Hand-over after the visit to a vineyard contractor

They spray weeds along the whole strip under the vines, though most of it is bare. They want a ride-on four-wheel-drive quad with a weed-seeking spot sprayer, which sprays only where it sees green, on both sides in one pass.

**Numbers and price.** 50 a year, at a middle price.

**The rows.**
- Rows are 2 m apart. The middle of each strip lies about 0.95 m from the driving line.
- Width: at most 1.8 m with the sprayer set for work, and 1.2 m over the wheels.
- Length: at most 2.8 m, for their trailer. Dry mass: at most 290 kg.
- Spraying height must adjust by at least 200 mm, and the aim on each side too, with hand tools.
- The sprayer will hit vine posts at up to 10 km/h. It must give way, fold inside the width of the wheels, and come back by itself.

**Load and ground.**
- An 80 kg rider, 35 kg in front and 70 kg behind. At least 45 L of spray, which counts towards these loads.
- Work at 6 to 10 km/h, and climb 30 % fully laden.
- At least 170 mm of ground clearance at ride height, and 130 mm of wheel travel.
- Mud, dust, rain and spray chemicals.

**Rider.**
- One switch at the hand stops engine and spraying.
- The engine starts only in neutral.
- No bare exhaust within reach of the legs.
- Headlamps and sprayer run together on 12 V without draining the battery.

**Must fit.** Dealers' wheels: 12-inch rims, four studs on a 110 mm circle, tyres 24 × 8-12 in front and 24 × 10-12 behind.

**The maker** is a small steel-fabrication and machining shop. It has no money for steel moulds or press tools, and welds by hand.

**Design reasoning**

**What the row asks**

I allow 262 kg for the dry machine. With rider and both racks full that makes 447 kg, or 4.39 kN. The cases that size things are the 30 % climb, a 3 g bump, a hard stop, and a post struck at 10 km/h.

**Reaching under the vines**

1. **Heads ahead of the rider, on arms that give way.** Behind the rider, nobody would see them strike. A rigid boom loses: at 10 km/h the laden machine carries ½ × 447 × 2.78² = 1.7 kJ into the post. Shear pins would stop work at every hit. Each arm therefore swings back 60° on an M8 pivot. A 300 N gas spring pushes a plunger on the arm's heel at a lever of 22 to 26 mm, so the arm starts to yield at about 6.7 N m, or 19 N at the head's pivot 348 mm out. The spring returns 26 mm at 50 mm/s, which takes 0.5 s. The head trails its arm, so it moves inward all the way, to 530 mm off centre.

2. **Height and aim.** The boom's sleeve slides on a 45 mm square mast between two brackets 300 mm apart. The sleeve is 80 mm long, which leaves 220 mm. Each head tilts 90° either way from straight down. Set 22° outward, with its middle 740 mm out and 505 mm up, it looks at 740 + 505 × tan 22° = 944 mm.

**Driving all four wheels**

3. **One shaft line.** I buy a 348 cc air-cooled engine of 16 kW with its gearbox, and one output shaft along the centre line. Chains would run in grit. Shafts go to two 3.6:1 bevel drives. There is no centre differential, so the tyres scrub a little in turns.

4. **Torque.** The climb takes 4.39 kN × 0.287 = 1.26 kN, plus 0.21 kN for 5 % rolling drag. On wheels of 305 mm radius that is 450 N m. First gear gives 240 × 3.6 = 864 N m before losses. Peak shaft torque is 295 N m, and the rear universal joint is rated at 350. With half the weight on the front tyres they slip at 2.19 kN × 0.8 × 0.305 / 3.6 = 148 N m. A hard stop on the rear brake alone throws more weight on them, and may pass the 200 N m of a cardan shaft that fits there; joints as large as the rear one would strike the tie rods' bolts. The front shaft is therefore a splined tube without joints, like the rear one. Even all the weight on the front tyres gives 4.39 kN × 0.8 × 0.305 / 3.6 = 298 N m, or 112 MPa in its 28 × 3 mm wall. The 18 mm spline roots of the engine's and front drive's shafts see about 260 MPa, so both suppliers must confirm that their steel bears it before release. Two shims bring the front drive into line with the engine, and it slides on its bolts until the shaft has 0.4 mm of end play. The splines lie open to dust, so they are greased, and their wear is to be tested.

5. **Rear: swingarm and solid axle.** Independent suspension would need four more arms and two jointed half-shafts. The swingarm needs one pivot line and one damper. The price is a gearbox 215 mm above ground and no rear differential. With 60 % of the weight on one tyre, the axle end sees 2.63 kN × 0.8 × 0.305 = 640 N m, or 209 MPa of shear at its 25 mm spline root. The same wheel's weight, 91 mm further out, adds 156 MPa of bending, so the axle is quenched and tempered 42CrMo4. If one wheel alone takes the bump, its 3.9 kN puts 5 kN on the 6206 bearing beside it, against a static rating near 11 kN.

6. **Front: equal wishbones.** Equal arms keep the half-shafts' length over the travel. The kingpin leans 8° inward and 4.5° back, which gives 17 mm of scrub and 24 mm of trail. The front eye of each arm locates it within 0.2 mm, and the rear eye floats by 2 mm, because hand-welded posts won't match more closely.

7. **Steering.** Two hands at 250 N on the grips' ends, 378 mm out, make 190 N m. The pitman arm's six splines take this at about 70 MPa. Welded pins stop the bars at 40°.

**Carrying it**

8. **Frame of 30 × 30 × 2 mm S355 box.** Most ends are plain saw cuts, while round tube would need notching at every joint. At 3 g, 70 kg on the rear rack puts 1.03 kN on each upper rail. At the first bolt hole, 253 mm ahead of the load, that is 261 N m over 1,226 mm³, or 213 MPa against a yield of 355. The difference leaves room for the rack, fenders and silencer.

9. **Liquid behind.** A full tank is too heavy for the 35 kg front rack. It stands on the rear rack, almost over the axle.

10. **Heat.** The header is wrapped and runs inside the frame. A vented aluminium guard stands between it and the rider's right leg. Behind that guard a bare flange would lie open below the seat's side panel, 40 mm inside the frame's outer face, so a second vented guard hangs there from the rail. The silencer hangs on two rubber mounts, so it can grow.

**Power and lines**

11. **Supply.** The sprayer takes 8.5 A and the lamps 5.4 A, together 167 W from a 200 W alternator. The handlebar stop switch cuts the ignition and drops the sprayer's relay. The starter relay's coil finds its earth only through the neutral contact.

12. **Cables and hoses.** Lines to the bars run down beside the stem. Brake hoses have a free loop for full lock at full droop, and spray hoses hang slack where boom, arms and heads move. A bypass returns what the nozzles don't take, which stirs the tank.

**How fifty a year are made**

- Frame, arms, swingarm, racks and boom: sawn, bent and laser-cut steel, welded in jigs and coated. Bearing seats are bored after welding.
- Knuckles: investment-cast 42CrMo4, because boss, ears and steering arm meet in one piece. They are quenched and tempered, and seats are then machined.
- Fenders and tank cover: vacuum-formed PP on cheap moulds, so no face may undercut. The lamp recess does, so it is a printed PA12 pod.
- Tanks: rotation-moulded HDPE with even walls and round corners.
- Panels: folded 5052 aluminium. Boxes, heads and airbox: printed PA12.
- Axle, hubs and pins: turned; splines milled or broached.
- Bought: engine, bevel drives, half-shafts, dampers, brakes except the front discs, wheels, bearings, pump, filter, valves, lamps and switches.

**Order of assembly**

1. Weld and coat the frame.
2. Fit stem, tie rods, pedal and heat shields. Hang the silencer, then fit header and engine, both guards and airbox.
3. Fit the front shaft and drive, and shim the drive into line with the engine.
4. Fit swingarm, rear drive, axle, brake and hubs. Shim the drive and tighten it last, so that the axle places it.
5. Build each front corner on the bench, then shim its pivots and bolt it in.
6. Add battery, electrics, fuel tank, seat and footwells.
7. Lower on both racks with their fenders.
8. Fit bars, wheels, mast, boom, boxes, pump and spray tank.

For service, the rear brake's cover and drum slide off once wheel and hub are off. A valve at the tank shuts before the filter is opened.

**Check against the brief**

- Width set for work: about 1,640 mm, with the lances turned out. Met. Over the wheels: 1,080 mm. Met.
- Length: 2,530 mm. Met.
- Dry mass: 262 kg by estimate. To be weighed.
- Height adjustment: 220 mm. Met. Aim: met.
- Strip: the sensor looks at 0.94 m, met. The lance's swivel is turned out to point there too; 11° further in, it would spray at about 0.84 m. Coverage is to be tested.
- Posts: folded, the head is at 530 mm, inside the rear tyres' 540. Return is by spring. The strike at 10 km/h is to be tested.
- Rider and rack loads: the rear rails meet theirs. The whole load path is to be proof-loaded.
- Tank: about 50 L to the brim. Met.
- Climb: met on torque. Working speed: 52 to 87 rpm at the wheels. At 6 km/h in first gear the engine turns at about 52 × 3.6 × 295 / 27 = 2,050 rpm, where a centrifugal clutch may still slip. The engine's supplier must give its lock-up speed; if that is higher, the engine needs a lower first gear. Clutch grip at 6 km/h is to be tested.
- Clearance: 195 mm, under the lower ball joints. Met.
- Wheel travel: 147 mm in front, 156 behind. Met.
- Stop switch: met.
- Neutral start: met. The engine comes without a recoil starter, whose rope would work in any gear, so a flat battery needs jump leads.
- Bare exhaust: met. The second guard covers the bare joint and the unwrapped pipe ahead of it, and the frame's rear post stands before the unwrapped pipe behind it. On the left, the port's bare flange lies over 60 mm inside the frame and ahead of the footwell's front wall.
- Battery: met at full output, with 33 W left for ignition and relays, but not shown at 2,050 rpm. The alternator's curve is needed; if it falls short there, a larger alternator or LED headlamps must go in. Charging at low engine speed is to be tested.
- Mud, rain and chemicals: sealed bearings, gaskets and coated steel. To be tested.
- Wheels and tyres: met.
- Price: not costed.

Weak spots: in a laden stop the front wishbone posts take the whole thrust. In 3 mm flanges I estimate about 300 MPa, close to yield. The posts are therefore of 4 mm sheet, which brings this down to 300 × (3/4)² = 169 MPa, and this must be measured first; thicker sheet would foul the upper arms' pivots. If a wheel jams near full lock, the rider can bend its knuckle's steering arm to about 310 MPa, so that needs a proof load too. The knuckles are therefore cast in quenched and tempered 42CrMo4, which yields at about twice that but costs more. The single rear universal joint turns unevenly, by 4 % at full droop.

design.py (build123d, millimetres) builds the pieces and their assembly, and ends with product, the parts list, where each made piece names the folder of its shop programs. Its other words: bodies: what moves as one, the first standing still; joins: how the copies of a body hold; joints: a tree, each at 0 in the pose drawn; stops: copies that meet at the end of a range; loops: pins that close a linkage; couples: gears, screws, belts and cables; followers: pushed along until they touch; rolls: how it runs on the floor; springs: their two ends; cables: drawn only; order: each copy with the way it comes from, and how far; show: about six seconds of the product at work; along: threaded on before the wire is fixed; bends: pressed aside as the other moves; carries: the load of its use; yearly: how many are made in a year; spec: the ratings, loads, sizes and flows of such a product; drives: what moves each axis; tools: tool points with their payload. Part 1 of 6:

FILE: design.py
"""Four-wheel-drive utility quad with a weed-seeking spot sprayer. It faces -y; +x is the rider's left."""
import math
from bisect import bisect
from collections import defaultdict
from contextlib import contextmanager
from functools import cache
from itertools import accumulate

from build123d import *


X, Y, Z = Vector(1, 0, 0), Vector(0, 1, 0), Vector(0, 0, 1)
UP = (Align.CENTER, Align.CENTER, Align.MIN)
SIDES = {"left": 1, "right": -1}
CLEAR = {5: 5.5, 6: 6.6, 8: 9, 10: 11, 12: 13}  # clearance holes, ISO 273 medium, but fine for M12
PILOT, SCREW_CLEAR = 3.8, 5.5  # for the 4.8 tapping screws
SMALL_PILOT, SMALL_CLEAR = 2.3, 3.4  # for the 2.9 tapping screws
EDGE = 0.5  # lead-in chamfer of turned pieces


def sin(degrees):
    return math.sin(math.radians(degrees))


def cos(degrees):
    return math.cos(math.radians(degrees))


def tan(degrees):
    return math.tan(math.radians(degrees))


def around(count, radius, first=0):
    return [(radius * cos(first + 360 * k / count), radius * sin(first + 360 * k / count)) for k in range(count)]


def corners(w, h):
    return [(a * w / 2, b * h / 2) for a, b in ((1, 1), (-1, 1), (-1, -1), (1, -1))]


def pose(origin, s=1, x=None, y=None, z=None):
    """A place from its origin and one or two axes, given for the left side; s = -1 gives its twin on the right."""
    origin, x, y, z = (v if v is None else Vector(s * Vector(v).X, Vector(v).Y, Vector(v).Z) for v in (origin, x, y, z))
    if z is None:
        z = Z if y is None else x.cross(y)
    elif y is not None:
        x = y.cross(z)
    return Location(Plane(origin, x_dir=x, z_dir=z))


def point(place, *p):
    return (place * Pos(*p)).position


def way(place, v):
    return point(place, v) - place.position


WHEELBASE = 1225

# Frame
RAIL, RAIL_WALL, RAIL_R, RAIL_BEND = 30, 2, 3, 120
RAIL_X, NOSE_X, LOWER_Z, UPPER_Z, NOSE_Y, UPPER_Y = 125, 47, 265, 700, -200, (-230, 1575)
RAIL_FLARE_Y, NOSE_CROSS_HALF, BUMPER_FOOT_X = (150, 330), 145, 104
PORTAL_Y, POST_T, POST_GAP, POST_LIP, POST_FOOT_Z = (-140, 72), 4, 45, 121, 232
REAR_POST, STAY_Z, STAY_SLOPE = (30, 50, 2.5, 4), 470, 45
FLOOR_CROSS_Y, OUTRIGGER_L, FLOOR_SCREW_X = (465, 750), 300, (200, 420)
OUTRIGGER_Y = (*FLOOR_CROSS_Y, sum(FLOOR_CROSS_Y) / 2)  # the middle one lies under the rider's boot
TANK_CROSS_Y, TAIL_CROSS_Y, BEARER_T = (375, 560), 1440, 8
RAIL_TOP, RAIL_UNDER, FLOOR_Z = UPPER_Z + RAIL / 2, UPPER_Z - RAIL / 2, LOWER_Z + RAIL / 2

# Front suspension: equal wishbones, so the half-shafts keep their length over the travel
AXLE_Z, KINGPIN_X, PIVOT_X, DROOP, BALL_Z = 305, 360, 95, 46, 95
DRIVE_Z = AXLE_Z + DROOP
HALF_SHAFT_FLOAT = 3  # an inner joint's splines slide this far each way in the front drive
KINGPIN_LEAN, CASTER = 8, 4.5  # 17 of scrub radius and 24 of trail; the steering axis runs through the half-shaft's outer joint
BALL = Vector(-BALL_Z * tan(KINGPIN_LEAN), BALL_Z * tan(CASTER), BALL_Z)  # from there to the upper ball joint; the lower one lies opposite
WISHBONE_D, WISHBONE_WALL, WISHBONE_BEND, APEX_IN, APEX_Y = 22, 2.5, 44, 72, {1: (-50, 68), -1: (-56, 44)}  # the lower arm is cut back for the rim at full lock
EYE_D, BUSH_OD, BUSH_BORE, BUSH_L, BUSH_FLANGE, BUSH_FLANGE_D, BOSS_D, BOSS_L = 28, 18, 16, 17, 1, 24, 26, 45
PIVOT_W, EYE_PLAY = 44, (0.2, 2)  # a sleeve's length, and the eyes' play to either side: the front eye locates its arm, and the rear one floats
EYE_L, FLOATING_EYE_L = (PIVOT_W - 2 * (BUSH_FLANGE + play) for play in EYE_PLAY)
PIVOT_SHIM_D, PIVOT_SHIM_T = 22, POST_GAP - PIVOT_W  # clear of the posts' fold beside the upper pivots
DAMPER_L, DAMPER_STROKE, DAMPER_LEAN, DAMPER_GAP, TAB_T = 275, 48, 20, 26, 4
DAMPER_ON_APEX, SPRING_SEAT, COLLAR_RIM, FRONT_COLLAR_T, REAR_COLLAR_T = (-10, 46), 50, 3, 5, 10
TAB_HOLE = 10.5  # for M10, ISO 273 fine
SEAT_FIT = 0.03  # the middle of P7, for a bearing's outer ring
CRUSH = {6: (10, 1.5), 8: (12, 1.5)}  # outside and wall of the tube that is welded through a box section where a bolt passes
CRUSH_HOLE = {d: outside + 0.2 for d, (outside, _) in CRUSH.items()}
FRONT_SPRING, REAR_SPRING = (8, 63, 11.5, 240, 187), (12, 94, 7.5, 240, 187)  # wire, outside, coils, free and fitted length

# Knuckles and hubs; x runs outward from the kingpin
HUB_BEARING, HUB_BEARING_X = (30, 55, 32), 33
KNUCKLE_BOSS, KNUCKLE_WEB, EAR_Z, EAR_W = (72, 27, 68), (36, 48), (56, 70), 46
STEER_EYE, STEER_EYE_H, CALIPER_BOLTS = (-36, 118, 19), 28, [(-52, 30), (-52, -30)]  # at this height the tie rod swings with the wishbones
STUD_D, STUD_TAPER = 15, 1 / 8  # the ball joints' studs, where they enter the ears
DISC_D, DISC_T, DISC_X, DISC_SCREWS = 190, 4, 74, around(4, 31)
HUB_FLANGE_D, HUB_FLANGE_T, HUB_NUT_X = 135, 10, 92
STUB_SPLINE, PROP_SPLINE, AXLE_SPLINE, DRIVE_SPLINE, STEM_SPLINE = (24, 20, 6), (22, 18, 5), (30, 25, 8), (38, 32, 8), (25, 20, 6)  # six grooves: outside, root, groove width

# Steering; the stem's z runs up it from the pitman arm, and its y rearward
STEM = Pos(0, 88, 438) * Rot(-15, 0, 0)
STEER_LOCK, PITMAN_T, PITMAN_EYE, STOP_R, STOP_D, NOSE_HALF = 40, 8, (18, 74), 44, 16, 8
PITMAN_BOSS_D, PITMAN_BOSS_H, PITMAN_PLAY, STEM_THREAD, STEM_COLLAR_D = 38, 20, 0.02, 16, 31
STEM_D, STEM_BEARING, STEM_BEARING_Z, STEM_PLATE_Z, STEM_PLATE_T = 25, (25, 47, 12), 26, 26, 6
STEM_BUSH, STEM_BUSH_Z, STEM_BUSH_PITCH, STEM_CAP_T = (64, 30, 18), 281, 44, 3
TIE_ROD_FLATS, ROD_END_W, ROD_END_REACH = 17, 26, 33
BAR_D, BAR_Z, BAR_BEND = 22, 496, 44
BAR_HALF = [(84, 0, 0), (168, 0, 108), (378, 55, 122)]
SADDLE, SADDLE_X, SADDLE_PITCH, TOP_PLATE_T, DASH_T, DASH_SWITCHES = (56, 24, 19.5), 40, 36, 8, 2, (26, 62)
DASH_LAMPS = {"Neutral lamp": (-11, 36), "Reverse lamp": (11, 36)}
LEVER_PIVOT, LEVER_DROOP, LEVER_PULL = (44, 0, 52), 20, 18
LEVER_HORN = 40  # from the pivot to the nipple: it draws 12 of cable

# Rear brake pedal, at the right foot; in its own plane y runs rearward from the pivot
PEDAL_AT, PEDAL_T, PEDAL_TRAVEL, PEDAL_PAD, PEDAL_PAD_SIZE = Vector(-161, 690, 325), 6, 14, (-170, 40), (60, 40)
PEDAL_BRACKET_X, PEDAL_BRACKET_T, PEDAL_CABLE_Z, PEDAL_ARM_HALF = -134, 8, 68, 10
PEDAL_HOOK, HOOK_HOLE, HOOK_LUG_W, HOOK_LUG_L = (-12, 90), 3.3, 8, 8  # the return spring's hooks hang in two lugs

# Rear suspension; the swingarm's y runs from its pivot to the axle
SWING_L, SWING_X, SWING_ARM, SWING_EYE_D, SWING_EYE_X = 450, 85, (30, 40, 2.5, 4), 50, (60, 106)
SWING_DROOP = math.degrees(math.asin(DROOP / SWING_L))
PIVOT_Y = WHEELBASE - SWING_L * cos(SWING_DROOP)
SWING = Pos(0, PIVOT_Y, DRIVE_Z) * Rot(-SWING_DROOP, 0, 0)
SWING_PLATE_Y, SWING_PLATE_T, SWING_PLATE_H, DRIVE_BOLTS, SWING_DAMPER = (75, 292), 8, 96, corners(72, 56), (268, 76)
TAPER_X, PIVOT_BOSS_D, PIVOT_BOSS_X, PIVOT_THREAD = 84, 36, (107, 144), 27
PIVOT_SEAL, PIVOT_CAP, NIPPLE_X = (25, 40, 7), (30, 6), 73  # grease goes in behind the bearing, and out under the seal's lip
AXLE_D, AXLE_BEARING, AXLE_BEARING_X, SEAL_RING, SPACER_L = 30, (30, 62, 16), 264, (30, 38, 20), 98
AXLE_TUBE, AXLE_TUBE_X, AXLE_FLANGE_W, AXLE_FLANGE_T, AXLE_FLANGE_BOLTS = (60, 4), (70, 255), 114, 10, corners(80, 80)  # bolted to the gearbox, the two tubes make one beam
AXLE_FLOAT, DRIVE_SHIM_T, DRIVE_HOLE, DRIVE_SLEEVE_D = 2, 1, 13, 50
DRIVE_HALF = AXLE_TUBE_X[0] - AXLE_FLANGE_T
DRIVE_BOOT_SPIGOT, DRIVE_BOOT_CUFF, DRIVE_BOOT_WALL, DRIVE_BOOT_FOLDS, DRIVE_BOOT_FOLD_H, DRAIN_HOLE = (70, 2, 30), 20, 3, 5, 11, 5  # the swingarm's spigot: outside, wall and length

# Rear brake, behind the right hub; its z runs outward from the flange that carries it, its x forward and its y up
BRAKE_X, BRAKE_FLANGE_W, BRAKE_FLANGE_T, BRAKE_BOLTS = 287, 106, 8, corners(78, 78)
BRAKE_PLATE_D, BRAKE_PLATE_T, BRAKE_COVER_T, BRAKE_COVER_BOLTS = 214, 12, 4, around(4, 99, 45)
DRUM_BORE, DRUM_WALL, DRUM_HUB_D, DRUM_SPLINE_L, SHOE_W = 160, 6, 50, 70, 32
CABLE_Z, CABLE_LUG_X, BRAKE_CABLE_Y = -13, 46, (115, 100)  # the hand lever's cable and the pedal's; each nipple runs in a slot, so either pulls alone

# Taper roller bearing 30203 of the swingarm's pivot
TAPER_BORE = 17  # bore
TAPER_OD = 40  # outside diameter
TAPER_T = 13.25  # width in all, back to back
TAPER_B = 12  # width of the inner ring
TAPER_CW = 11  # width of the outer ring
TAPER_RI = 1  # inner ring: corner radius at the back, smallest
TAPER_RO = 1.0  # outer ring: corner radius at the back, smallest
TAPER_ROLLER = 5.4  # roller diameter, middle
TAPER_N = 14  # rollers
TAPER_ANGLE = 13.134  # outer raceway from the axis
TAPER_LEAN = 11.054  # roller axis from the shaft's axis
TAPER_APEX = -66.056  # height where the cones meet
TAPER_S = 74.325  # from there to the roller's middle

# Engine and drive line
ENGINE_Y, ENGINE_HALF, ENGINE_FEET = 533, 175, [(x, y) for y in (-143, 127) for x in (70, -70)]
CRANK_Z, CYLINDER_LEAN, PORT, INTAKE = 74, 30, (35, -193, 249), (40, 89, 264)
GEAR_SHAFT, GEAR_PEG, GEAR_SWITCH, SPARK_PLUG = (110, -30), (-14, 14), (105, 120, 50), (60, 0, 238)
PROP_TUBE, FRONT_NOSE = (28, 3), 100
FINAL_RATIO, PROP_L, COUPLING_D, COUPLING_L, COUPLING_SOCKET, DIFF_FEET = 3.6, 251, 34, 40, 5, (30, -30)
PROP_FLOAT, FRONT_PROP_FLOAT = 2, 0.2  # the rear and the front propeller shaft's room on their splines, at each end
PIPE_D, PIPE_BEND, PIPE_JOINT_Y, PORT_PITCH, FLANGE_T, PIPE_GASKET_T = 32, 56, 735, 54, 6, 1.5
HEADER_X, HEADER_Y, HEADER_SWEEP = -108, (293, 580), 36  # its straight runs between the cylinder and the guard, inside the frame
WRAP_T, WRAP_END = 3, 36
LEG_GUARD_T, LEG_GUARD_Y, LEG_GUARD_LOW, LEG_GUARD_LIP, LEG_GUARD_SCREW_Y = 2, (200, 640), 562, 18, (240, 420, 600)
JOINT_GUARD_Y, JOINT_GUARD_LOW, JOINT_GUARD_LIP, JOINT_GUARD_SCREW_Y = (642, 750), 545, 24, (656, 736)  # between the leg guard and the rear post
SILENCER_D, SILENCER_L, SILENCER_AT, INLET_X = 100, 400, (-57, 1135), -75
HANGER_Y, MOUNT, MOUNT_DEPTH, SILENCER_HANGER = (1200, 1380), (30, 30, 2), 12, (40, 3)  # the hot exhaust grows by 5 and shears its two rubber mounts: diameter, height, plates
AIRBOX, AIRBOX_WALL, AIRBOX_SCREWS, FILTER_T = ((-25, 646, 556), (105, 755, 685)), 3, (0, 80), 30
SPIGOT_D, SPIGOT_L, BOOT_L, BOOT_WALL, AIRBOX_RIM, AIRBOX_GASKET = 44, 18, 38, 4, 3, (3, 2)  # the gasket free and squeezed
FUEL_TANK, FUEL_TANK_Y, FUEL_TANK_R, FUEL_NECK_H, FUEL_STRAP_X = (236, 300, 147), 468, (40, 35, 20), 43, 55  # radii of its corners, top and bottom
FUEL_TAP, TAP_DROP, TAP_BARB = (80, 58), 54, 28  # it hangs at the tank's left side, with its lever in the open below the rail
BATTERY, BATTERY_AT, TRAY_W, TRAY_T = (89, 134, 166), Vector(38, 861, 505), 80, 2  # under the seat
SHELF = (136, 86)
TRAY_BAR, TRAY_SCREWS = (15, 15, 1.5, 2), corners(50, 114)
TRAY_BAR_Z = RAIL_UNDER + TRAY_BAR[1] / 2
SHIELD_T, SHIELD_X, SHIELD_Y, SHIELD_LOW, SHIELD_SCREW_X = 1.5, -38, (625, 928), 500, -58  # between the exhaust and the airbox and battery
SHIELD_SCREW_Y = (PIVOT_Y, BATTERY_AT.Y + TRAY_SCREWS[0][1])
TANK_SHIELD, SHIELD_GAP, TANK_SHIELD_SCREWS = (-108, 88, 316, 620), 6, [(x, y) for y in TANK_CROSS_Y for x in (30, -30)]  # over the cylinder head and the header: right, left, front and back
RELAY_PLATE, RELAY_PLATE_SIZE, COIL_Y, COIL_EARS = pose((54, PIVOT_Y - 12, 473), x=X, y=Z), (112, 66), 265, 42
ELECTRICS_Y, ELECTRICS_SCREWS, UNIT_X, UNIT_EARS = -175, corners(250, 70), (-78, 0, 78), 42
FOOTWELL_X, FOOTWELL_T, FOOTWELL_FLOOR_Y, SKID_T = (165, 455), 2, (430, 795), 3
SKID_SCREWS = [(s * x, y) for s in (1, -1) for x, y in ((16, PORTAL_Y[0]), (90, FLOOR_CROSS_Y[0]), (90, FLOOR_CROSS_Y[1]))]

# Wheels: 12-inch rims, four M10 x 1.25 studs on a 110 circle
TYRE_R, BEAD_R, TREAD_DEPTH, LUG_PAIRS = 305, 152.5, 15, 20
FRONT_TRACK, FRONT_TYRE_W, FRONT_RIM_W, FRONT_OFFSET = 840, 205, 165, 50
REAR_TRACK, REAR_TYRE_W, REAR_RIM_W, REAR_OFFSET = 830, 250, 190, 30
RIM_PILOT, RIM_DISC_T, STUDS = 84, 4, around(4, 55, 45)
NUT_SEAT_D, NUT_SEAT_H = 17, 6  # the embossed 60 degree seats of the wheel nuts

# Racks: each has its origin on the middle of its front bar
HOOP_D, HOOP_WALL, HOOP_BEND = 20, 1.5, 60
RACK_BAR, RACK_BAR_X = (15, 15, 1.5, 2), (100, 215, 310)
FRONT_RACK_W, FRONT_RACK_L, FRONT_RACK_TILT = 762, 410, 3
FRONT_RACK = Pos(0, -441, 812) * Rot(FRONT_RACK_TILT, 0, 0)
REAR_RACK_W, REAR_RACK_L = 850, 450
REAR_RACK = Pos(0, 1080, 862)
TAIL_HOOP_Y, TAIL_HOOP_LEG, TAIL_HOOP_RISE = 360, 125, 30
SKIN_DROP = 28  # from a rack's middle plane to the top of the bodywork
POST_D = 14
PANEL_POSTS = [(s * RACK_BAR_X[0], y) for s in (1, -1) for y in (160, 350)]
FENDER_POSTS = [(RACK_BAR_X[1], 160), (RACK_BAR_X[2], 160), (RACK_BAR_X[2], 350)]
FOOT_T, FOOT_PITCH = 4, 56

# Bumper
UPRIGHT_D, UPRIGHT_X, UPRIGHT_BEND, BUMPER_Y = 25, 152, 50, -440
GUARD_D, BUMPER_WALL, BUMPER_CROSS_Z = 22, 2, (452, 745)
GUARD_TOP, GUARD_REACH, GUARD_BEND, GUARD_SLOPE = 607, 126, 50, 12
INDICATOR_D, INDICATOR_X, INDICATOR_Z = 46, 249, 534
INDICATOR_TAB_L = GUARD_TOP - GUARD_D / 2 - INDICATOR_Z
REAR_INDICATOR_Z = 825

# Fenders, in the frames of their racks
FENDER_T, FENDER_IN, FENDER_FOOT = 3, 158, -216
FRONT_FENDER = [(38, FENDER_FOOT), (102, -SKIN_DROP), (690, -SKIN_DROP), (800, FENDER_FOOT)]
FRONT_CREASE, FRONT_OUT, WING_SWEEP, WING_DROP = 335, 483, 95, 28
POD_STEP, POD_BLEND = 20, 36  # the lamp's housing stands proud of the wing
LIP_CUT = [(300, FENDER_FOOT), (FRONT_OUT, -166)]  # the lip rises toward the wing tip
LAMP_WINDOW, WINDOW_R = [(170, -192), (292, -192), (322, -126), (316, -58), (215, -64), (170, -91)], 10
LAMP_D, LAMP_AT, LAMP_EARS, POD_FLOOR_T = 104, (243, 104, -125), 62, 10
REAR_FENDER = [(-235, -250), (-115, -SKIN_DROP), (410, -SKIN_DROP), (600, -250)]
REAR_CREASE, REAR_OUT, REAR_DROP, REAR_TAIL = 335, 455, 55, 510
LAP_X, LAP_UP = (200, 420), 16  # the screws between fender and footwell
PANEL_T, PANEL_W = 1.5, 312
GRILLE_ROWS, GRILLE_PITCH, GRILLE_SLOT = 6, 23, (104, 12)
NOSE_END, DECK_START, DECK_END, DECK_DROP, TAIL_LAMP_PITCH = 368, 42, 400, 110, 70

# Tank cover and seat; the cover's x runs rearward
COVER_PROFILE = [(-154, 690), (-146, 825), (-88, 892), (88, 892), (146, 825), (154, 690)]
COVER_Y, COVER_NOSE_DROP, COVER_RAMP, COVER_TAIL_DROP = (28, 640), 80, (110, 380), 16
COVER_SCREW_Y, COVER_SCREW_Z = (290, 500), 702
OUTLET_HOLE, BOSS_HOLE, BOSS_H = 20, 22, 6  # for the tanks' grommets, and for their threaded bosses
FILLER_Y, FILLER_D, FILLER_BORE, STEM_SLOT = 430, 56, 51, (70, 250)
SEAT_Y, SEAT_L, SEAT_HALF, SEAT_H, SEAT_RISE, SEAT_TAIL, VINYL_T = 643, 395, 148, 123, 30, 110, 1
PAN_T, PAN_SKIRT, PAN_SCREWS = 2, 110, (30, 150)

# Spray tank
TANK_AT_Y, TANK_SIZE, TANK_R, TANK_WALL = 1305, (590, 340, 282), 60, 4
HORN_OUT, HORN_W, HORN_T, HORN_Z, HORN_SLOPE = 352, 170, 44, (145, 254), 28
NECK_X, NECK_D, NECK_H, LID_D, LID_H = 119, 120, 28, 146, 26
NECK_BORE = 100
OUTLET_X, STRAP_X, STRAP_W, STRAP_T = -119, 238, 25, 1.5
RETURN_Y, DRAIN_AT, DRAIN_REACH = 50, (72, 85), 114

# Mast and boom
MAST, MAST_Y, MAST_Z = (45, 45, 2, 3), -505, (400, 939)
BRACKET_T, BRACKET_H, BRACKET_BOLTS, U_BOLT_PITCH = 3, 60, 36, 30.5
SLEEVE, SLEEVE_L, CLAMP_BOSS, CLAMP_PITCH = (50, 50, 2, 4), 80, (16, 10), 50
BOOM, BOOM_Z = (30, 30, 2, 3), 506
BOOM_Y, HANGER, HANGER_SLOPE = -900, (30, 40, 2.5, 4), 13  # far enough ahead for the heads to fold in before the tyres and fenders
ARM, ARM_PIVOT_X, ARM_SWING, CHEEK_T = (25, 25, 2, 3), 320, 60, 4
PIVOT_AHEAD, PIVOT_GAP, ROOT_L, HEEL_R = 26, 24, 48, 8  # the heel lies as far from the pivot as the pivot lies ahead of the boom
ARM_PIN_R, ARM_PIN_ANGLE, ARM_PIN = 38, 40, (8, 40)  # the spring pin that stops an arm
PLUNGER_D, PLUNGER_L, GUIDE_L, GUIDE_BUSH = 18, 75, 46, (18, 20, 20)
STRUT_ROD, STRUT_TUBE, STRUT_EYE, STRUT_L, STRUT_THREAD_L, STRUT_PIN = 6, (15, 16, 86), (12, 6), 124, 8, (6, 30)  # the gas spring as fitted, 5 short of its full length
HEAD_PIVOT_X, HEAD_ROLL, HEAD_PITCH, LOCK_R, TILT_DISC_R = 668, 22, 15, 22, 32
HEAD_AT, HEAD_BRACKET_W, HEAD_BRACKET_T, SHELF_Y = (66, 80, -28), 32, 4, (24, 66)  # a head trails its arm, so that a post slides off the tip

# Sensor heads: sections are (z, width, length, offset to the rear, corner radius)
HEAD_SECTIONS = [(0, 84, 205, 0, 22), (40, 80, 196, 3, 22), (70, 69, 166, 15, 18)]
HEAD_WALL, HEAD_BASE_T, HEAD_SEAM, HEAD_DIMPLES = 2.5, 6, (1.5, 0.6), [(-11, 80), (11, 80)]
GASKET_T, GASKET_FREE, SEAL_WASHER_T = 1, 1.5, 1  # closed-cell foam, squeezed by a third
GLAND_HOLE, GLAND_SEAT, GLAND_WALL, GLAND_NUT_H = 12.4, 21, 3, 5  # an M12 gland's hole, and the spot face for its lock nut
HEAD_FIXINGS = (70.5, 38.7)
HEAD_SCREWS, HEAD_GLANDS, LENS_Y, LENS_D = corners(66, 150), [(-17, 8), (17, 8)], (-30, -66), 25.4
SENSOR_BOARD, SENSOR_HOLES, SENSOR_Z, BOARD_T = (52, 166), [(x, y + 2) for x, y in corners(43, 154)], 40, 1.6
LENS_R, LENS_T, BEAM_SHIFT = 17, 7, 3  # the emitters stand off their lens's axis
VALVE_AT, LANCE_L, LANCE_LEAN = (38, 48, -22), 118, 4  # the swivel is turned out, so that the lance points where the sensor looks

# Boxes: sections are (depth from the lid, width, height, offset up, corner radius)
CONTROL_BOX = [(0, 140, 167, 0, 14), (74, 140, 142, -12.5, 26)]
CONTROL_PANEL = (92, 96)  # sunk into the face
POWER_BOX = [(0, 142, 140, 0, 16), (56, 142, 140, 0, 16)]
BOX_Y, BOX_FOOT_Z, POWER_BOX_Z, BOX_GAP, BOX_WALL, BOX_LID_T = -470, 985, 1076, 17, 5, 3
BOX_BOARD, BOX_BOARD_HOLES, BOX_BOSS_H = (100, 80), corners(90, 70), 9
BOX_LINKS, LINK_DEPTH, KNOB_DEPTH, STALK_D, STALK_BOLTS = (1058, 1100), 20, 26, 25, 48
CONTROL_GLANDS, POWER_GLANDS = [(-44, 19), (44, 19), (-44, 42)], [(-30, 32), (0, 32), (30, 32)]  # x and depth
CONTROL_LAMP, POWER_LAMP, LIGHT_PIPE_D = (-21, -10), (17, 22), 5  # the two pilot lamps on their boards, and their light pipes
CONTROL_PLUGS = {"left": (-38, -14), "right": (38, -14), "supply": (18, 16), "knob": (-28, 14), "flush": (0, 32)}
PLUG_H, TERMINAL_Y = 7, -38

# Pump and filter
FILTER_AT, FILTER_PITCH, FILTER_TURN, TEE_X, TEE_FOOT = (-105, -492), 40, 30, 58, 27
PUMP_PLATE, PUMP_PLATE_T = [(-250, 45, 15), (140, 45, 60), (140, 385, 90), (-250, 385, 15)], 3
PUMP_AT, PUMP_FEET, REGULATOR_AT = (-160, 200), corners(76, 60), (-45, 226)


# ---------------------------------------------------------------- Features that many pieces share
def ring(d, wall):
    with BuildSketch() as sk:
        Circle(d / 2)
        Circle(d / 2 - wall, mode=Mode.SUBTRACT)
    return sk.sketch


def hollow(w, h, wall, r):
    """The section of a square or rectangular tube."""
    with BuildSketch() as sk:
        RectangleRounded(w, h, r)
        RectangleRounded(w - 2 * wall, h - 2 * wall, r - wall, mode=Mode.SUBTRACT)
    return sk.sketch


def outline(corners, r=0):
    """A polygon; a corner's third number, or else r, is its radius."""
    with BuildSketch() as sk:
        Polygon(*[c[:2] for c in corners], align=None)
        for c in corners:
            if radius := c[2] if len(c) > 2 else r:
                fillet(sk.vertices().sort_by_distance((*c[:2], 0))[0], radius)
    face = sk.face()
    return face if face.normal_at().Z > 0 else -face


def centre_line(path, r):
    with BuildLine() as line:
        FilletPolyline(*path, radius=r)
    return line.wire()


def folded(path, t, r):
    """The section of a sheet t thick, folded along its middle line with inside radius r."""
    with BuildSketch() as sk:
        trace(centre_line(path, r + t / 2).edges(), t)
    return sk.sketch


def bent(section, path, r):
    """Sweeps a tube's section along a path of straights and bends."""
    start, heading = Vector(path[0]), Vector(path[1]) - Vector(path[0])
    across = heading.cross(Vector(path[2]) - Vector(path[1]))
    sweep(Plane(start, x_dir=across, z_dir=heading) * section, centre_line(path, r))


def drill(d, spots, along=Z, depth=None, reach=120):
    """Holes through (reach long, about each spot), or blind from each spot."""
    with Locations(*[Plane(Vector(p), z_dir=along) for p in spots]):
        Cylinder(d / 2, depth or reach, align=UP if depth else Align.CENTER, mode=Mode.SUBTRACT)


def stud(d, start, along, length, mode=Mode.ADD):
    with Locations(Plane(Vector(start), z_dir=along)):
        Cylinder(d / 2, length, align=UP, mode=mode)


def block(low, high, r=0, mode=Mode.ADD):
    """A box between two corners, with edges of radius r."""
    solid = Solid.make_box(*(Vector(high) - Vector(low)), Plane(low))
    add(solid.fillet(r, solid.edges()) if r else solid, mode=mode)


def half_section(points):
    """A face through (radius, z) points, to revolve about z."""
    return Plane.XZ * outline(points)


def flank(steps, out, edge=EDGE):
    """(radius, z) along steps of (diameter, length), with a chamfer on each proud corner; out is 1 outside and -1 in a bore."""
    points, z = [], 0
    for k, (d, length) in enumerate(steps):
        for end, other, sign in ((z, k - 1, 1), (z + length, k + 1, -1)):
            proud = not 0 <= other < len(steps) or out * (d - steps[other][0]) > 3 * edge
            points += [(d / 2 - out * edge, end), (d / 2, end + sign * edge)][::sign] if proud else [(d / 2, end)]
        z += length
    return points


def turned(outside, bore=(), edge=EDGE):
    """The half section of a turned piece, from z = 0 up."""
    length = sum(step[1] for step in outside)
    return half_section(flank(outside, 1, edge) + (flank(bore, -1, edge)[::-1] if bore else [(0, length), (0, 0)]))


def band(circles, t):
    """A strap t thick, drawn tight round circles (x, y, r) that are listed anticlockwise."""
    def loop(more):
        normals = []
        for (xa, ya, ra), (xb, yb, rb) in zip(circles, circles[1:] + circles[:1]):
            normals.append(math.degrees(math.atan2(yb - ya, xb - xa) - math.acos((ra - rb) / math.hypot(xb - xa, yb - ya))))
        on = lambda c, a: Vector(c[0] + (c[2] + more) * cos(a), c[1] + (c[2] + more) * sin(a))
        edges = []
        for k, c in enumerate(circles):
            a, b = normals[k - 1], normals[k]
            edges += [Edge.make_three_point_arc(on(c, a), on(c, a + (b - a) % 360 / 2), on(c, b)), Edge.make_line(on(c, b), on(circles[(k + 1) % len(circles)], b))]
        return Wire(edges)
    return Face(loop(t), [loop(0)])


# ---------------------------------------------------------------- Lofted skins
def arch(profile, radii, insets, below):
    """An open profile whose sides are moved in by their insets, rounded, and closed along its foot."""
    pts = [Vector(p) for p in profile]
    lines = [(Z.cross((b - a).normalized()), a, inset) for a, b, inset in zip(pts, pts[1:], insets)]
    foot = (-Y, pts[0], -below)
    lines = [(n, n.dot(a) - inset) for n, a, inset in (foot, *lines, foot)]
    meet = lambda n, a, m, b: ((a * m.Y - b * n.Y) / (det := n.X * m.Y - n.Y * m.X), (n.X * b - m.X * a) / det)
    return outline([(*meet(*p, *q), r) for p, q, r in zip(lines, lines[1:], (0, *radii, 0))])


def skin(profile, shape, stations, wall=0, below=0):
    """A loft along x of arches in the y-z plane; shape(x) gives their insets and radii. With wall: the face that far inside."""
    faces = []
    for x in stations:
        (insets, radii), before, after = shape(x), shape(x - 0.01)[0], shape(x + 0.01)[0]
        insets = [i + wall * math.hypot(1, (b - a) / 0.02) for i, a, b in zip(insets, before, after)]
        faces.append(Plane.YZ.offset(x) * arch(profile, [r - wall for r in radii], insets, below))
    return Solid.make_loft([f.outer_wire() for f in faces], ruled=len(faces) == 2)


def spaced(first, last, count):
    return [first + (last - first) * k / (count - 1) for k in range(count)]


def ease(x, first, last):
    t = min(max((x - first) / (last - first), 0), 1)
    return t * t * (3 - 2 * t)


def oval(x, half, high, power, below):
    """A section across x that stands on z = 0: power 2 is half an ellipse, 4 nearly square."""
    fine = [Vector(x, half * math.copysign(abs(cos(a)) ** (2 / power), cos(a)), high * abs(sin(a)) ** (2 / power) * (0 < a < 180)) for a in spaced(0, 180, 401)]
    run = [0, *accumulate((b - a).length for a, b in zip(fine, fine[1:]))]
    points = [fine[0], *(fine[bisect(run, run[-1] * k / 16)] for k in range(1, 16)), fine[-1]]
    points = [p - Z * below * (1 - p.Z / high) for p in points]
    return Wire([Edge.make_spline(points, [Vector(0, -0.05, 1), Vector(0, -0.05, -1)]), Edge.make_line(points[-1], points[0])])


# ---------------------------------------------------------------- Standard parts
HEXAGON = {5: 8, 6: 10, 8: 13, 10: 16, 12: 18, 16: 24, 20: 30, 27: 41}


def hexagon(flats):
    with BuildSketch() as sk:
        RegularPolygon(flats / 2, 6, major_radius=False)
    return sk.sketch


@cache
def make_bolt(d, length):
    """DIN 6921."""
    flats, high, flange = {5: (8, 5.4, 11.8), 6: (10, 6.6, 14.2), 8: (13, 8.1, 18), 10: (15, 9.2, 22.3)}[d]
    with BuildPart() as p:
        extrude(hexagon(flats), high)
        revolve(half_section([(0, -length), (d / 2 - 0.8, -length), (d / 2, 1 - length), (d / 2, 0), (flange / 2, 0), (flange / 2, 1.2), (flats / 2 - 0.5, 2.6), (0, 2.6)]), Axis.Z)
    return p.part


def nut(d, high, collar=0):
    with BuildPart() as p:
        extrude(hexagon(HEXAGON[d]), high)
        if collar:
            stud(0.9 * HEXAGON[d], (0, 0, high), Z, collar)
        drill(d, [(0, 0)])
    return p.part


def make_lock_nut(d):
    return nut(d, *{5: (4.7, 1.5), 6: (5.2, 1.8), 8: (6.8, 2.4), 10: (8.4, 3), 12: (10.8, 3.6), 16: (14.8, 4.8), 20: (18, 6)}[d])


def make_jam_nut(d):
    return nut(d, d / 2)


def make_all_metal_nut_m6():
    return nut(6, 4.5, 1.5)


def make_all_metal_nut_m8():
    return nut(8, 6.5, 1.5)


def make_wheel_nut():
    """Its 60 degree cone points to -z."""
    with BuildPart() as p:
        extrude(hexagon(NUT_SEAT_D), 9)
        revolve(half_section([(0, 0), (NUT_SEAT_D / 2 - 0.02, 0), (NUT_SEAT_D / 2 - 0.02 - 3.5 * tan(30), -3.5), (0, -3.5)]), Axis.Z)
        drill(10, [(0, 0)])
    return p.part


def make_washer(d):
    outside, t = {16: (30, 3), 20: (37, 3)}[d]
    with BuildPart() as p:
        extrude(ring(outside, (outside - d - 1) / 2), t)
    return p.part


def make_screw(d, length):
    with BuildPart() as p:
        revolve(half_section([(0, -length), (0.1 * d, -length), (d / 2, 0.8 * d - length), (d / 2, 0), (0.95 * d, 0), (0.95 * d, 0.48 * d), (0.63 * d, 0.83 * d), (0, 0.83 * d)]), Axis.Z)
    return p.part


def make_disc_screw():
    with BuildPart() as p:
        revolve(half_section([(0, -16), (4, -16), (4, 0), (7, 0), (7, 0.7), (6.3, 1.8), (2.9, 4.4), (0, 4.4)]), Axis.Z)
        extrude(Pos(0, 0, 1.4) * hexagon(5), 4, mode=Mode.SUBTRACT)
    return p.part


def make_wheel_stud():
    with BuildPart() as p:
        extrude(hexagon(16), 6.4)
        stud(10, (0, 0, 0), -Z, 30)
    return p.part


def make_insert(d=6):
    with BuildPart() as p:
        extrude(ring(d + 1, 0.5), -10)
    return p.part


def make_gland():
    with BuildPart() as p:
        extrude(hexagon(15), 3.5)
        revolve(half_section([(0, -8), (6, -8), (6, 5.5), (8.3, 5.5), (8.3, 17), (6, 22), (0, 22)]), Axis.Z)
        drill(6.5, [(0, 0)])
    return p.part


def make_gland_nut():
    with BuildPart() as p:
        extrude(hexagon(17), GLAND_NUT_H)
        drill(12, [(0, 0)])
    return p.part


def race(size, outer):
    """One ring of a ball bearing, standing on z = 0."""
    bore, outside, width = size
    part = bore + 0.32 * (outside - bore)
    with BuildPart() as p:
        extrude(ring(outside, (outside - part) / 2 - 0.1) if outer else ring(part, (part - bore) / 2), width)
    return p.part


def make_hub_bearing_outer():
    return race(HUB_BEARING, True)


def make_hub_bearing_inner():
    return race(HUB_BEARING, False)


def make_stem_bearing_outer():
    return race(STEM_BEARING, True)


def make_stem_bearing_inner():
    return race(STEM_BEARING, False)


def make_axle_bearing_outer():
    return race(AXLE_BEARING, True)


def make_axle_bearing_inner():
    return race(AXLE_BEARING, False)


def make_taper_outer_ring():
    slope = math.tan(math.radians(TAPER_ANGLE))
    with BuildPart() as ring:
        Cylinder(TAPER_OD / 2, TAPER_CW, align=(Align.CENTER, Align.CENTER, Align.MIN))
        fillet(ring.edges().filter_by(GeomType.CIRCLE).sort_by(Axis.Z)[0], TAPER_RO)
        Cone(0.04 - TAPER_APEX * slope, 0.04 + (TAPER_CW - TAPER_APEX) * slope, TAPER_CW, align=(Align.CENTER, Align.CENTER, Align.MIN), mode=Mode.SUBTRACT)
    return ring.part


def make_taper_inner_ring():
    half = math.radians(TAPER_ANGLE - TAPER_LEAN)  # the roller's own taper
    slope = math.tan(math.radians(TAPER_LEAN) - half)
    long = 0.68 * TAPER_B
    low, high = TAPER_T - 0.87 * TAPER_B, TAPER_T - 0.19 * TAPER_B  # the raceway lies between two ribs
    r_low, r_high = (low - TAPER_APEX) * slope + 0.05, (high - TAPER_APEX) * slope + 0.05
    cage = (TAPER_BORE + TAPER_OD) / 4 + 0.2 * TAPER_ROLLER
    flare = 0.41 * TAPER_B * math.tan(math.radians(TAPER_LEAN))
    with BuildPart() as ring:
        with Locations((0, 0, (low + high) / 2)):
            Cone(cage - flare, cage + flare, 0.82 * TAPER_B)
            Cone(cage - flare - 0.12 * TAPER_ROLLER, cage + flare - 0.12 * TAPER_ROLLER, 0.82 * TAPER_B, mode=Mode.SUBTRACT)
        with Locations(*[Rot(0, 0, 360 * k / TAPER_N) * Pos(0, 0, TAPER_APEX) * Rot(0, TAPER_LEAN, 0) * Pos(0, 0, TAPER_S) for k in range(TAPER_N)]):
            Cone((TAPER_S - long / 2) * math.tan(half), (TAPER_S + long / 2) * math.tan(half), long)
        with BuildSketch(Plane.XZ):
            Polygon((TAPER_BORE / 2, TAPER_T - TAPER_B), (r_low + 0.12 * TAPER_ROLLER, TAPER_T - TAPER_B), (r_low + 0.12 * TAPER_ROLLER, low), (r_low, low), (r_high, high),
                    (r_high + 0.35 * TAPER_ROLLER, high), (r_high + 0.35 * TAPER_ROLLER, TAPER_T), (TAPER_BORE / 2, TAPER_T), align=None)
        revolve(axis=Axis.Z)
        fillet(ring.edges().filter_by(GeomType.CIRCLE).group_by(Axis.Z)[-1].sort_by(SortBy.RADIUS)[0], TAPER_RI)
    return ring.part


def circlip(groove, bore, t):
    """DIN 472, as it sits in its groove."""
    with BuildPart() as p:
        extrude(ring(groove, (groove - bore) / 2 + 3), t)
        block((0, -6, 0), (groove, 6, t), mode=Mode.SUBTRACT)
    return p.part


def make_hub_circlip():
    return circlip(58, 55, 2)


def make_stem_circlip():
    return circlip(49.5, 47, 1.75)


def make_axle_circlip():
    return circlip(65, 62, 2)


def make_axle_shim_ring():
    with BuildPart() as p:
        extrude(ring(61.8, 4.9), AXLE_FLOAT)
    return p.part


def lip_seal(shaft, outside, width):
    with BuildPart() as p:
        revolve(half_section([(shaft / 2, 0), (shaft / 2 + 2, 0), (shaft / 2 + 4, width - 2), (outside / 2 - 2, width - 2), (outside / 2 - 2, 0), (outside / 2, 0), (outside / 2, width), (shaft / 2, width)]), Axis.Z)
    return p.part


def make_axle_seal():
    return lip_seal(SEAL_RING[1], AXLE_BEARING[1], 7)


def make_seal_ring():
    """The seal's hard, ground track: the ground axle centres it, and its chamfer leads the lip on."""
    bore, outside, width = SEAL_RING
    with BuildPart() as p:
        revolve(half_section([(bore / 2, 0), (outside / 2 - 0.6, 0), (outside / 2, 2), (outside / 2, width - 2), (outside / 2 - 0.6, width), (bore / 2, width)]), Axis.Z)
    return p.part


def make_pivot_seal():
    return lip_seal(*PIVOT_SEAL)


def make_pivot_cap():
    d, t = PIVOT_CAP
    with BuildPart() as p:
        stud(d + 0.3, (0, 0, 0), Z, t)  # its rubber skin is oversize, as ISO 6194 has it
        drill(d - 4, [(0, 0, 2)], Z, t)
    return p.part


def make_grease_nipple():
    """DIN 71412 A."""
    with BuildPart() as p:
        extrude(hexagon(7), 3)
        revolve(half_section([(0, -5.5), (3, -5.5), (3, 3), (2.2, 5.5), (3.25, 8, 1), (2, 10.5), (0, 10.5)]), Axis.Z)
    return p.part


def make_pivot_bush():
    bore, r, flange = BUSH_BORE / 2, BUSH_OD / 2, BUSH_FLANGE_D / 2
    with BuildPart() as p:
        revolve(half_section([(bore, BUSH_FLANGE - BUSH_L), (r, BUSH_FLANGE - BUSH_L), (r, 0), (flange, 0), (flange, BUSH_FLANGE), (bore, BUSH_FLANGE)]), Axis.Z)
    return p.part


def make_pivot_shim():
    """Picked by thickness to fill the gap that is left between a sleeve and its post."""
    with BuildPart() as p:
        stud(PIVOT_SHIM_D, (0, 0, 0), Z, PIVOT_SHIM_T)
        drill(10.2, [(0, 0)])
    return p.part


def spline(size, play=0):
    """A shaft's section with six straight grooves; with play, the bore that slides on it."""
    d, root, w = size
    with BuildSketch() as sk:
        Circle(d / 2 + play)
        with PolarLocations(root / 2 + play + 5, 6):
            Rectangle(10, w - 2 * play, mode=Mode.SUBTRACT)
    return sk.sketch


def splined(size, start, along, length, play=0):
    extrude(Plane(Vector(start), z_dir=along, x_dir=Y if abs(along.Y) < 0.5 else X) * spline(size, play), length, mode=Mode.SUBTRACT if play else Mode.ADD)


def grooves(size, mouth, end):
    """Cuts a shaft's six grooves along z, from the shoulder where they open to the middle of their round ends."""
    d, root, w = size
    for k in range(6):
        with Locations(Plane((0, 0, (mouth + end) / 2), x_dir=Z, z_dir=(cos(60 * k), sin(60 * k), 0)).offset(root / 2)):
            Box(abs(end - mouth), w, d, align=UP, mode=Mode.SUBTRACT)
        stud(w, (cos(60 * k) * root / 2, sin(60 * k) * root / 2, end), (cos(60 * k), sin(60 * k), 0), d, Mode.SUBTRACT)


SPLINE_PLAY = 0.04


# ---------------------------------------------------------------- Frame
BOX = (RAIL, RAIL, RAIL_WALL, RAIL_R)
LOWER_RAIL = [(NOSE_X, NOSE_Y), (NOSE_X, RAIL_FLARE_Y[0]), (RAIL_X, RAIL_FLARE_Y[1]), (RAIL_X, PIVOT_Y + REAR_POST[1] / 2)]
WEB_X = NOSE_X + RAIL / 2
POST_TOP = UPPER_Z - 1.5 * RAIL
STAY_RISE = UPPER_Z - RAIL / 2 - STAY_Z
STAY_L = STAY_RISE / sin(STAY_SLOPE)
WISHBONE_PIVOTS = {level: Vector(PIVOT_X + level * BALL.X, 0, DRIVE_Z + level * BALL_Z) for level in (-1, 1)}
FRONT_DAMPER_FOOT = Vector(KINGPIN_X - APEX_IN + DAMPER_ON_APEX[0], 0, AXLE_Z + DAMPER_ON_APEX[1]) + BALL
FRONT_DAMPER_TOP = FRONT_DAMPER_FOOT + Vector(-sin(DAMPER_LEAN), 0, cos(DAMPER_LEAN)) * DAMPER_L
REAR_DAMPER_FOOT = point(SWING, 0, *SWING_DAMPER)
REAR_DAMPER_TOP = REAR_DAMPER_FOOT + Vector(0, -sin(DAMPER_LEAN), cos(DAMPER_LEAN)) * DAMPER_L


def sawn(section, length):
    with BuildPart() as p:
        extrude(section, length / 2, both=True)
    return p.part


def make_lower_rail():
    with BuildPart() as p:
        bent(hollow(*BOX), LOWER_RAIL, RAIL_BEND)
    return p.part


def crush_tube(d, length):
    with BuildPart() as p:
        extrude(ring(*CRUSH[d]), length / 2, both=True)
    return p.part


def make_frame_crush_tube():
    return crush_tube(8, RAIL)


def rack_bolts():
    return [y + s * FOOT_PITCH / 2 for y in (FRONT_LEG_AT.Y, REAR_RACK.position.Y, REAR_RACK.position.Y + REAR_RACK_L) for s in (1, -1)]


def bumper_bolts():
    return [s * BUMPER_FOOT_X + k * FOOT_PITCH / 2 for s in (1, -1) for k in (1, -1)]


def make_upper_rail():
    """Its z is the machine's y, and its y points up."""
    with BuildPart() as p:
        extrude(Pos(0, 0, UPPER_Y[0]) * hollow(*BOX), UPPER_Y[1] - UPPER_Y[0])
        drill(CRUSH_HOLE[8], [(0, 0, y) for y in rack_bolts()], Y)
        drill(CRUSH_HOLE[8], [(0, 0, y) for y in HANGER_Y], X)
        drill(PILOT, [(0, 0, SEAT_Y + y) for y in PAN_SCREWS] + [(0, 0, y) for y in LEG_GUARD_SCREW_Y], X)
        drill(PILOT, [(0, 0, ELECTRICS_Y + y) for _, y in ELECTRICS_SCREWS[1:3]] + [(0, 0, COIL_Y + s * COIL_EARS) for s in (1, -1)] + [(0, 0, y) for y in JOINT_GUARD_SCREW_Y], Y)
    return p.part


def make_nose_cross():
    with BuildPart() as p:
        extrude(hollow(*BOX), NOSE_CROSS_HALF, both=True)
        drill(CRUSH_HOLE[8], [(0, 0, x) for x in bumper_bolts()], Y)
    return p.part


def make_short_cross():
    with BuildPart() as p:
        extrude(hollow(*BOX), NOSE_X - RAIL / 2, both=True)
        drill(PILOT, [(0, 0, s * SKID_SCREWS[0][0]) for s in (1, -1)], X)
    return p.part


def make_floor_cross():
    with BuildPart() as p:
        extrude(hollow(*BOX), RAIL_X - RAIL / 2, both=True)
        drill(PILOT, [(0, 0, s * SKID_SCREWS[1][0]) for s in (1, -1)], X)
    return p.part


def make_upper_cross():
    with BuildPart() as p:
        extrude(hollow(*BOX), RAIL_X - RAIL / 2, both=True)
        drill(PILOT, [(0, 0, x) for x, _ in TANK_SHIELD_SCREWS[:2]], X)
    return p.part


def make_airbox_cross():
    with BuildPart() as p:
        extrude(hollow(*BOX), RAIL_X - RAIL / 2, both=True)
        drill(PILOT, [(0, 0, x) for x in (*AIRBOX_SCREWS, SHIELD_SCREW_X)], X)
    return p.part


def make_stem_cross():
    with BuildPart() as p:
        extrude(hollow(*BOX), RAIL_X - RAIL / 2, both=True)
        drill(CRUSH_HOLE[8], [(0, 0, s * STEM_BUSH_PITCH / 2) for s in (1, -1)], Y)
    return p.part


def make_portal_cross():
    return sawn(hollow(*BOX), 2 * RAIL_X + RAIL)


def make_outrigger():
    with BuildPart() as p:
        extrude(hollow(*BOX), OUTRIGGER_L)
        drill(PILOT, [(0, 0, x - RAIL_X - RAIL / 2) for x in FLOOR_SCREW_X], X)
    return p.part


def make_rear_post():
    with BuildPart() as p:
        extrude(hollow(*REAR_POST), UPPER_Z - LOWER_Z - RAIL)
        drill(PIVOT_BOSS_D, [(0, 0, DRIVE_Z - FLOOR_Z)], X)
    return p.part


def make_rear_stay():
    """Mitred to the rear post at z = 0, and to the upper rail at its far end."""
    with BuildPart() as p:
        extrude(Pos(0, 0, -RAIL) * hollow(*BOX), STAY_L + 2 * RAIL)
        split(bisect_by=Plane((0, 0, 0), z_dir=(-sin(STAY_SLOPE), 0, cos(STAY_SLOPE))))
        split(bisect_by=Plane((0, 0, STAY_L), z_dir=(-cos(STAY_SLOPE), 0, -sin(STAY_SLOPE))))
    return p.part

def make_wishbone_post():
    web, half = WEB_X + POST_T / 2, (POST_GAP + POST_T) / 2
    with BuildPart() as p:
        extrude(Pos(0, 0, POST_FOOT_Z) * folded([(POST_LIP, -half), (web, -half), (web, half), (POST_LIP, half)], POST_T, POST_T), POST_TOP - POST_FOOT_Z, dir=Z)
        (low, high), waist = WISHBONE_PIVOTS.values(), POST_LIP + 2 * BALL.X
        extrude(Plane.XZ * outline([(POST_LIP + 1, low.Z + 20), (POST_LIP + 1, POST_TOP + 1), (waist, POST_TOP + 1), (waist, high.Z - 50, 40)]), POST_GAP, both=True, mode=Mode.SUBTRACT)
        drill(10.3, [low, high], Y)
    return p.part


def make_engine_bearer():
    with BuildPart() as p:
        extrude(outline(corners(2 * RAIL_X - RAIL, 50)), BEARER_T)
        drill(CLEAR[10], [(x, 0) for x, _ in ENGINE_FEET[:2]])
    return p.part


def make_drive_bearer():
    with BuildPart() as p:
        extrude(outline(corners(2 * NOSE_X - RAIL, 94)), BEARER_T)
        drill(DRIVE_HOLE, [(0, y) for y in DIFF_FEET])
    return p.part


def tab(points):
    """A damper's lug, with its eye at the origin."""
    with BuildPart() as p:
        extrude(outline(points), TAB_T / 2, both=True)
        drill(TAB_HOLE, [(0, 0)])
    return p.part


def make_front_damper_tab():
    x, z = RAIL_X + RAIL / 2 - FRONT_DAMPER_TOP.X, UPPER_Z - FRONT_DAMPER_TOP.Z
    return tab([(x, z - 12), (-12, -15), (15, -15, 14), (15, 15, 14), (-12, 15), (x, z + 12)])


def make_rear_damper_tab():
    z = UPPER_Z - RAIL / 2 - REAR_DAMPER_TOP.Z
    return tab([(-15, -15, 14), (15, -15, 14), (15, 10), (12, z), (-12, z), (-15, 10)])


TRAY_HALF, TRAY_TOP = TRAY_SCREWS[0][1] - (TRAY_BAR[0] + TRAY_T) / 2 - 0.3, TRAY_BAR_Z + (TRAY_BAR[1] + TRAY_T) / 2 - BATTERY_AT.Z
TRAY_PATH = [(s * y, z) for s in (-1, 1) for y, z in ((TRAY_HALF, -1.5 * TRAY_T), (TRAY_HALF, TRAY_TOP), (TRAY_HALF + 18, TRAY_TOP))[::s]]


def make_battery_tray():
    with BuildPart() as p:
        extrude(Plane.YZ * folded(TRAY_PATH, TRAY_T, TRAY_T), TRAY_W / 2, both=True)
        drill(SCREW_CLEAR, [(*at, TRAY_TOP) for at in TRAY_SCREWS], reach=10)
    return p.part


def make_battery_shelf():
    with BuildPart() as p:
        with BuildSketch():
            RectangleRounded(*SHELF, 5)
        extrude(amount=TRAY_T)
    return p.part


def make_battery_bar():
    with BuildPart() as p:
        extrude(hollow(*TRAY_BAR), RAIL_X - RAIL / 2, both=True)
        drill(PILOT, [(0, 0, BATTERY_AT.X + x) for x, _ in TRAY_SCREWS[:2]] + [(0, 0, SHIELD_SCREW_X)], X)
    return p.part


def make_cover_boss():
    """Its outer face is z = 0; the other is cut to lie on the rail."""
    with BuildPart() as p:
        stud(16, (0, 0, 0), -Z, 20)
        split(bisect_by=Plane((0, 0, -COVER_BOSS_L), z_dir=(-COVER_SIDE.Z, 0, COVER_SIDE.Y)))
        drill(6, [(0, 0)])
    return p.part


def make_pivot_boss():
    with BuildPart() as p:
        stud(PIVOT_BOSS_D, (0, 0, 0), Z, PIVOT_BOSS_X[1] - PIVOT_BOSS_X[0])
        drill(PIVOT_THREAD, [(0, 0)])
    return p.part


def make_skid_plate():
    nose, wide, front, back = NOSE_X + 10, RAIL_X + 10, NOSE_Y - RAIL - 12, FLOOR_CROSS_Y[1] + 30
    with BuildPart() as p:
        extrude(Plane.YZ * folded([(front - 90, 63), (front, -SKID_T / 2), (back, -SKID_T / 2)], SKID_T, 2 * SKID_T), wide, both=True)
        extrude(outline([(-nose, -400), (nose, -400), (nose, RAIL_FLARE_Y[0], 40), (wide, RAIL_FLARE_Y[1]), (wide, 900), (-wide, 900), (-wide, RAIL_FLARE_Y[1]), (-nose, RAIL_FLARE_Y[0], 40)]), 100, both=True, mode=Mode.INTERSECT)
        drill(SCREW_CLEAR, SKID_SCREWS, reach=20)
        drill(40, [(0, ENGINE_Y)], reach=20)  # the sump plug
    return p.part


def footwell_path():
    """Its middle line in y and z: each end laps behind a fender."""
    ends = []
    for rack, foot, top in ((FRONT_RACK, FRONT_FENDER[3], FRONT_FENDER[2]), (REAR_RACK, *REAR_FENDER[:2])):
        up = Vector(0, top[0] - foot[0], top[1] - foot[1]).normalized()
        middle = Vector(0, *foot) - lap_holes(foot, top)[1] * (FENDER_T + FOOTWELL_T / 2)
        ends.append([tuple(point(rack, middle + up * run))[1:] for run in (2 * LAP_UP, -45)])
    return ends[0] + [(y, FLOOR_Z + FOOTWELL_T / 2) for y in FOOTWELL_FLOOR_Y] + ends[1][::-1]


def make_footwell():
    middle = sum(FOOTWELL_X) / 2
    with BuildPart() as p:
        extrude(Plane.YZ * folded(footwell_path(), FOOTWELL_T, 4), (FOOTWELL_X[1] - FOOTWELL_X[0]) / 2, both=True)
        with BuildSketch(Plane.XY.offset(FLOOR_Z)):
            with Locations((0, sum(FLOOR_CROSS_Y) / 2)), GridLocations(88, 40, 3, 6):
                SlotOverall(68, 14)  # drains
        extrude(amount=FOOTWELL_T, mode=Mode.SUBTRACT)
        drill(SCREW_CLEAR, [(x - middle, y, FLOOR_Z) for x in FLOOR_SCREW_X for y in OUTRIGGER_Y], reach=20)
        for rack, face in ((FRONT_RACK, FRONT_FENDER[:1:-1]), (REAR_RACK, REAR_FENDER[:2])):
            spots, out = lap_holes(*face)
            drill(PILOT, [point(rack, at) - X * middle for at in spots], way(rack, out), reach=20)
    return p.part


# ---------------------------------------------------------------- Front suspension
WISHBONE_RUN = Vector(KINGPIN_X - APEX_IN - PIVOT_X, 0, -DROOP)
WISHBONES = {level: [(0, PORTAL_Y[0] - 5), *((WISHBONE_RUN.length, y) for y in apex), (0, PORTAL_Y[1])] for level, apex in APEX_Y.items()}
PIVOT_EYE = [(EYE_D, EYE_L)], [(BUSH_OD, EYE_L)]
FLOATING_EYE = [(EYE_D, FLOATING_EYE_L)], [(BUSH_OD, FLOATING_EYE_L)]
PIVOT_SLEEVE = [(BUSH_BORE - 0.06, PIVOT_W)], [(10.2, PIVOT_W)]


def wishbone_tube(path):
    with BuildPart() as p:
        bent(ring(WISHBONE_D, WISHBONE_WALL), path, WISHBONE_BEND)
        drill(EYE_D, [path[0], path[-1]], Y, reach=60)
    return p.part


def make_wishbone():
    return wishbone_tube(WISHBONES[1])


def make_lower_wishbone():
    return wishbone_tube(WISHBONES[-1])


def make_pivot_eye():
    with BuildPart() as p:
        revolve(turned(*PIVOT_EYE), Axis.Z)
    return p.part


def make_floating_eye():
    with BuildPart() as p:
        revolve(turned(*FLOATING_EYE), Axis.Z)
    return p.part


def make_pivot_sleeve():
    with BuildPart() as p:
        revolve(turned(*PIVOT_SLEEVE), Axis.Z)
    return p.part


def make_ball_joint_boss():
    with BuildPart() as p:
        stud(BOSS_D, (0, 0, 4), Z, BOSS_L - 4)
        drill(WISHBONE_D, [(0, 0, 0)], Y)
        drill(16, [(0, 0)])
    return p.part


def make_wishbone_tab():
    x, z = DAMPER_ON_APEX
    with BuildPart() as p:
        with BuildSketch():
            add(outline([(0, 0), (9, -9), (34, -9, 3), (34, 12, 6), (x + 12, z + 15, 12), (x - 16, z + 15, 12), (x - 16, 37, 6)]))
            Circle(WISHBONE_D / 2, mode=Mode.SUBTRACT)
        extrude(amount=TAB_T / 2, both=True)
        drill(TAB_HOLE, [DAMPER_ON_APEX])
    return p.part


def make_ball_joint_housing():
    """The ball's centre is the origin; the stud points down and the shank to -x."""
    with BuildPart() as p:
        revolve(half_section([(0, 15), (17, 15, 6), (17, -8.5), (0, -8.5)]), Axis.Z)
        stud(16, (-13, 0, 0), -X, 37)
        Sphere(11.03, mode=Mode.SUBTRACT)
        revolve(half_section([(0, 0), (14.8, -10), (0, -10)]), Axis.Z, mode=Mode.SUBTRACT)
    return p.part


def stud_radius(depth):
    return (STUD_D - depth * STUD_TAPER) / 2


def make_ball_joint_stud():
    """Its taper ends inside the ear, so that the nut draws it tight."""
    seat, taper = EAR_Z[1] - BALL_Z, EAR_Z[1] - EAR_Z[0] - 2
    with BuildPart() as p:
        Sphere(11)
        revolve(half_section([(0, 0), (6, 0), (6, seat + 7), (stud_radius(-2), seat + 2), (stud_radius(taper), seat - taper), (6, seat - taper), (6, seat - 29.5), (0, seat - 29.5)]), Axis.Z)
    return p.part
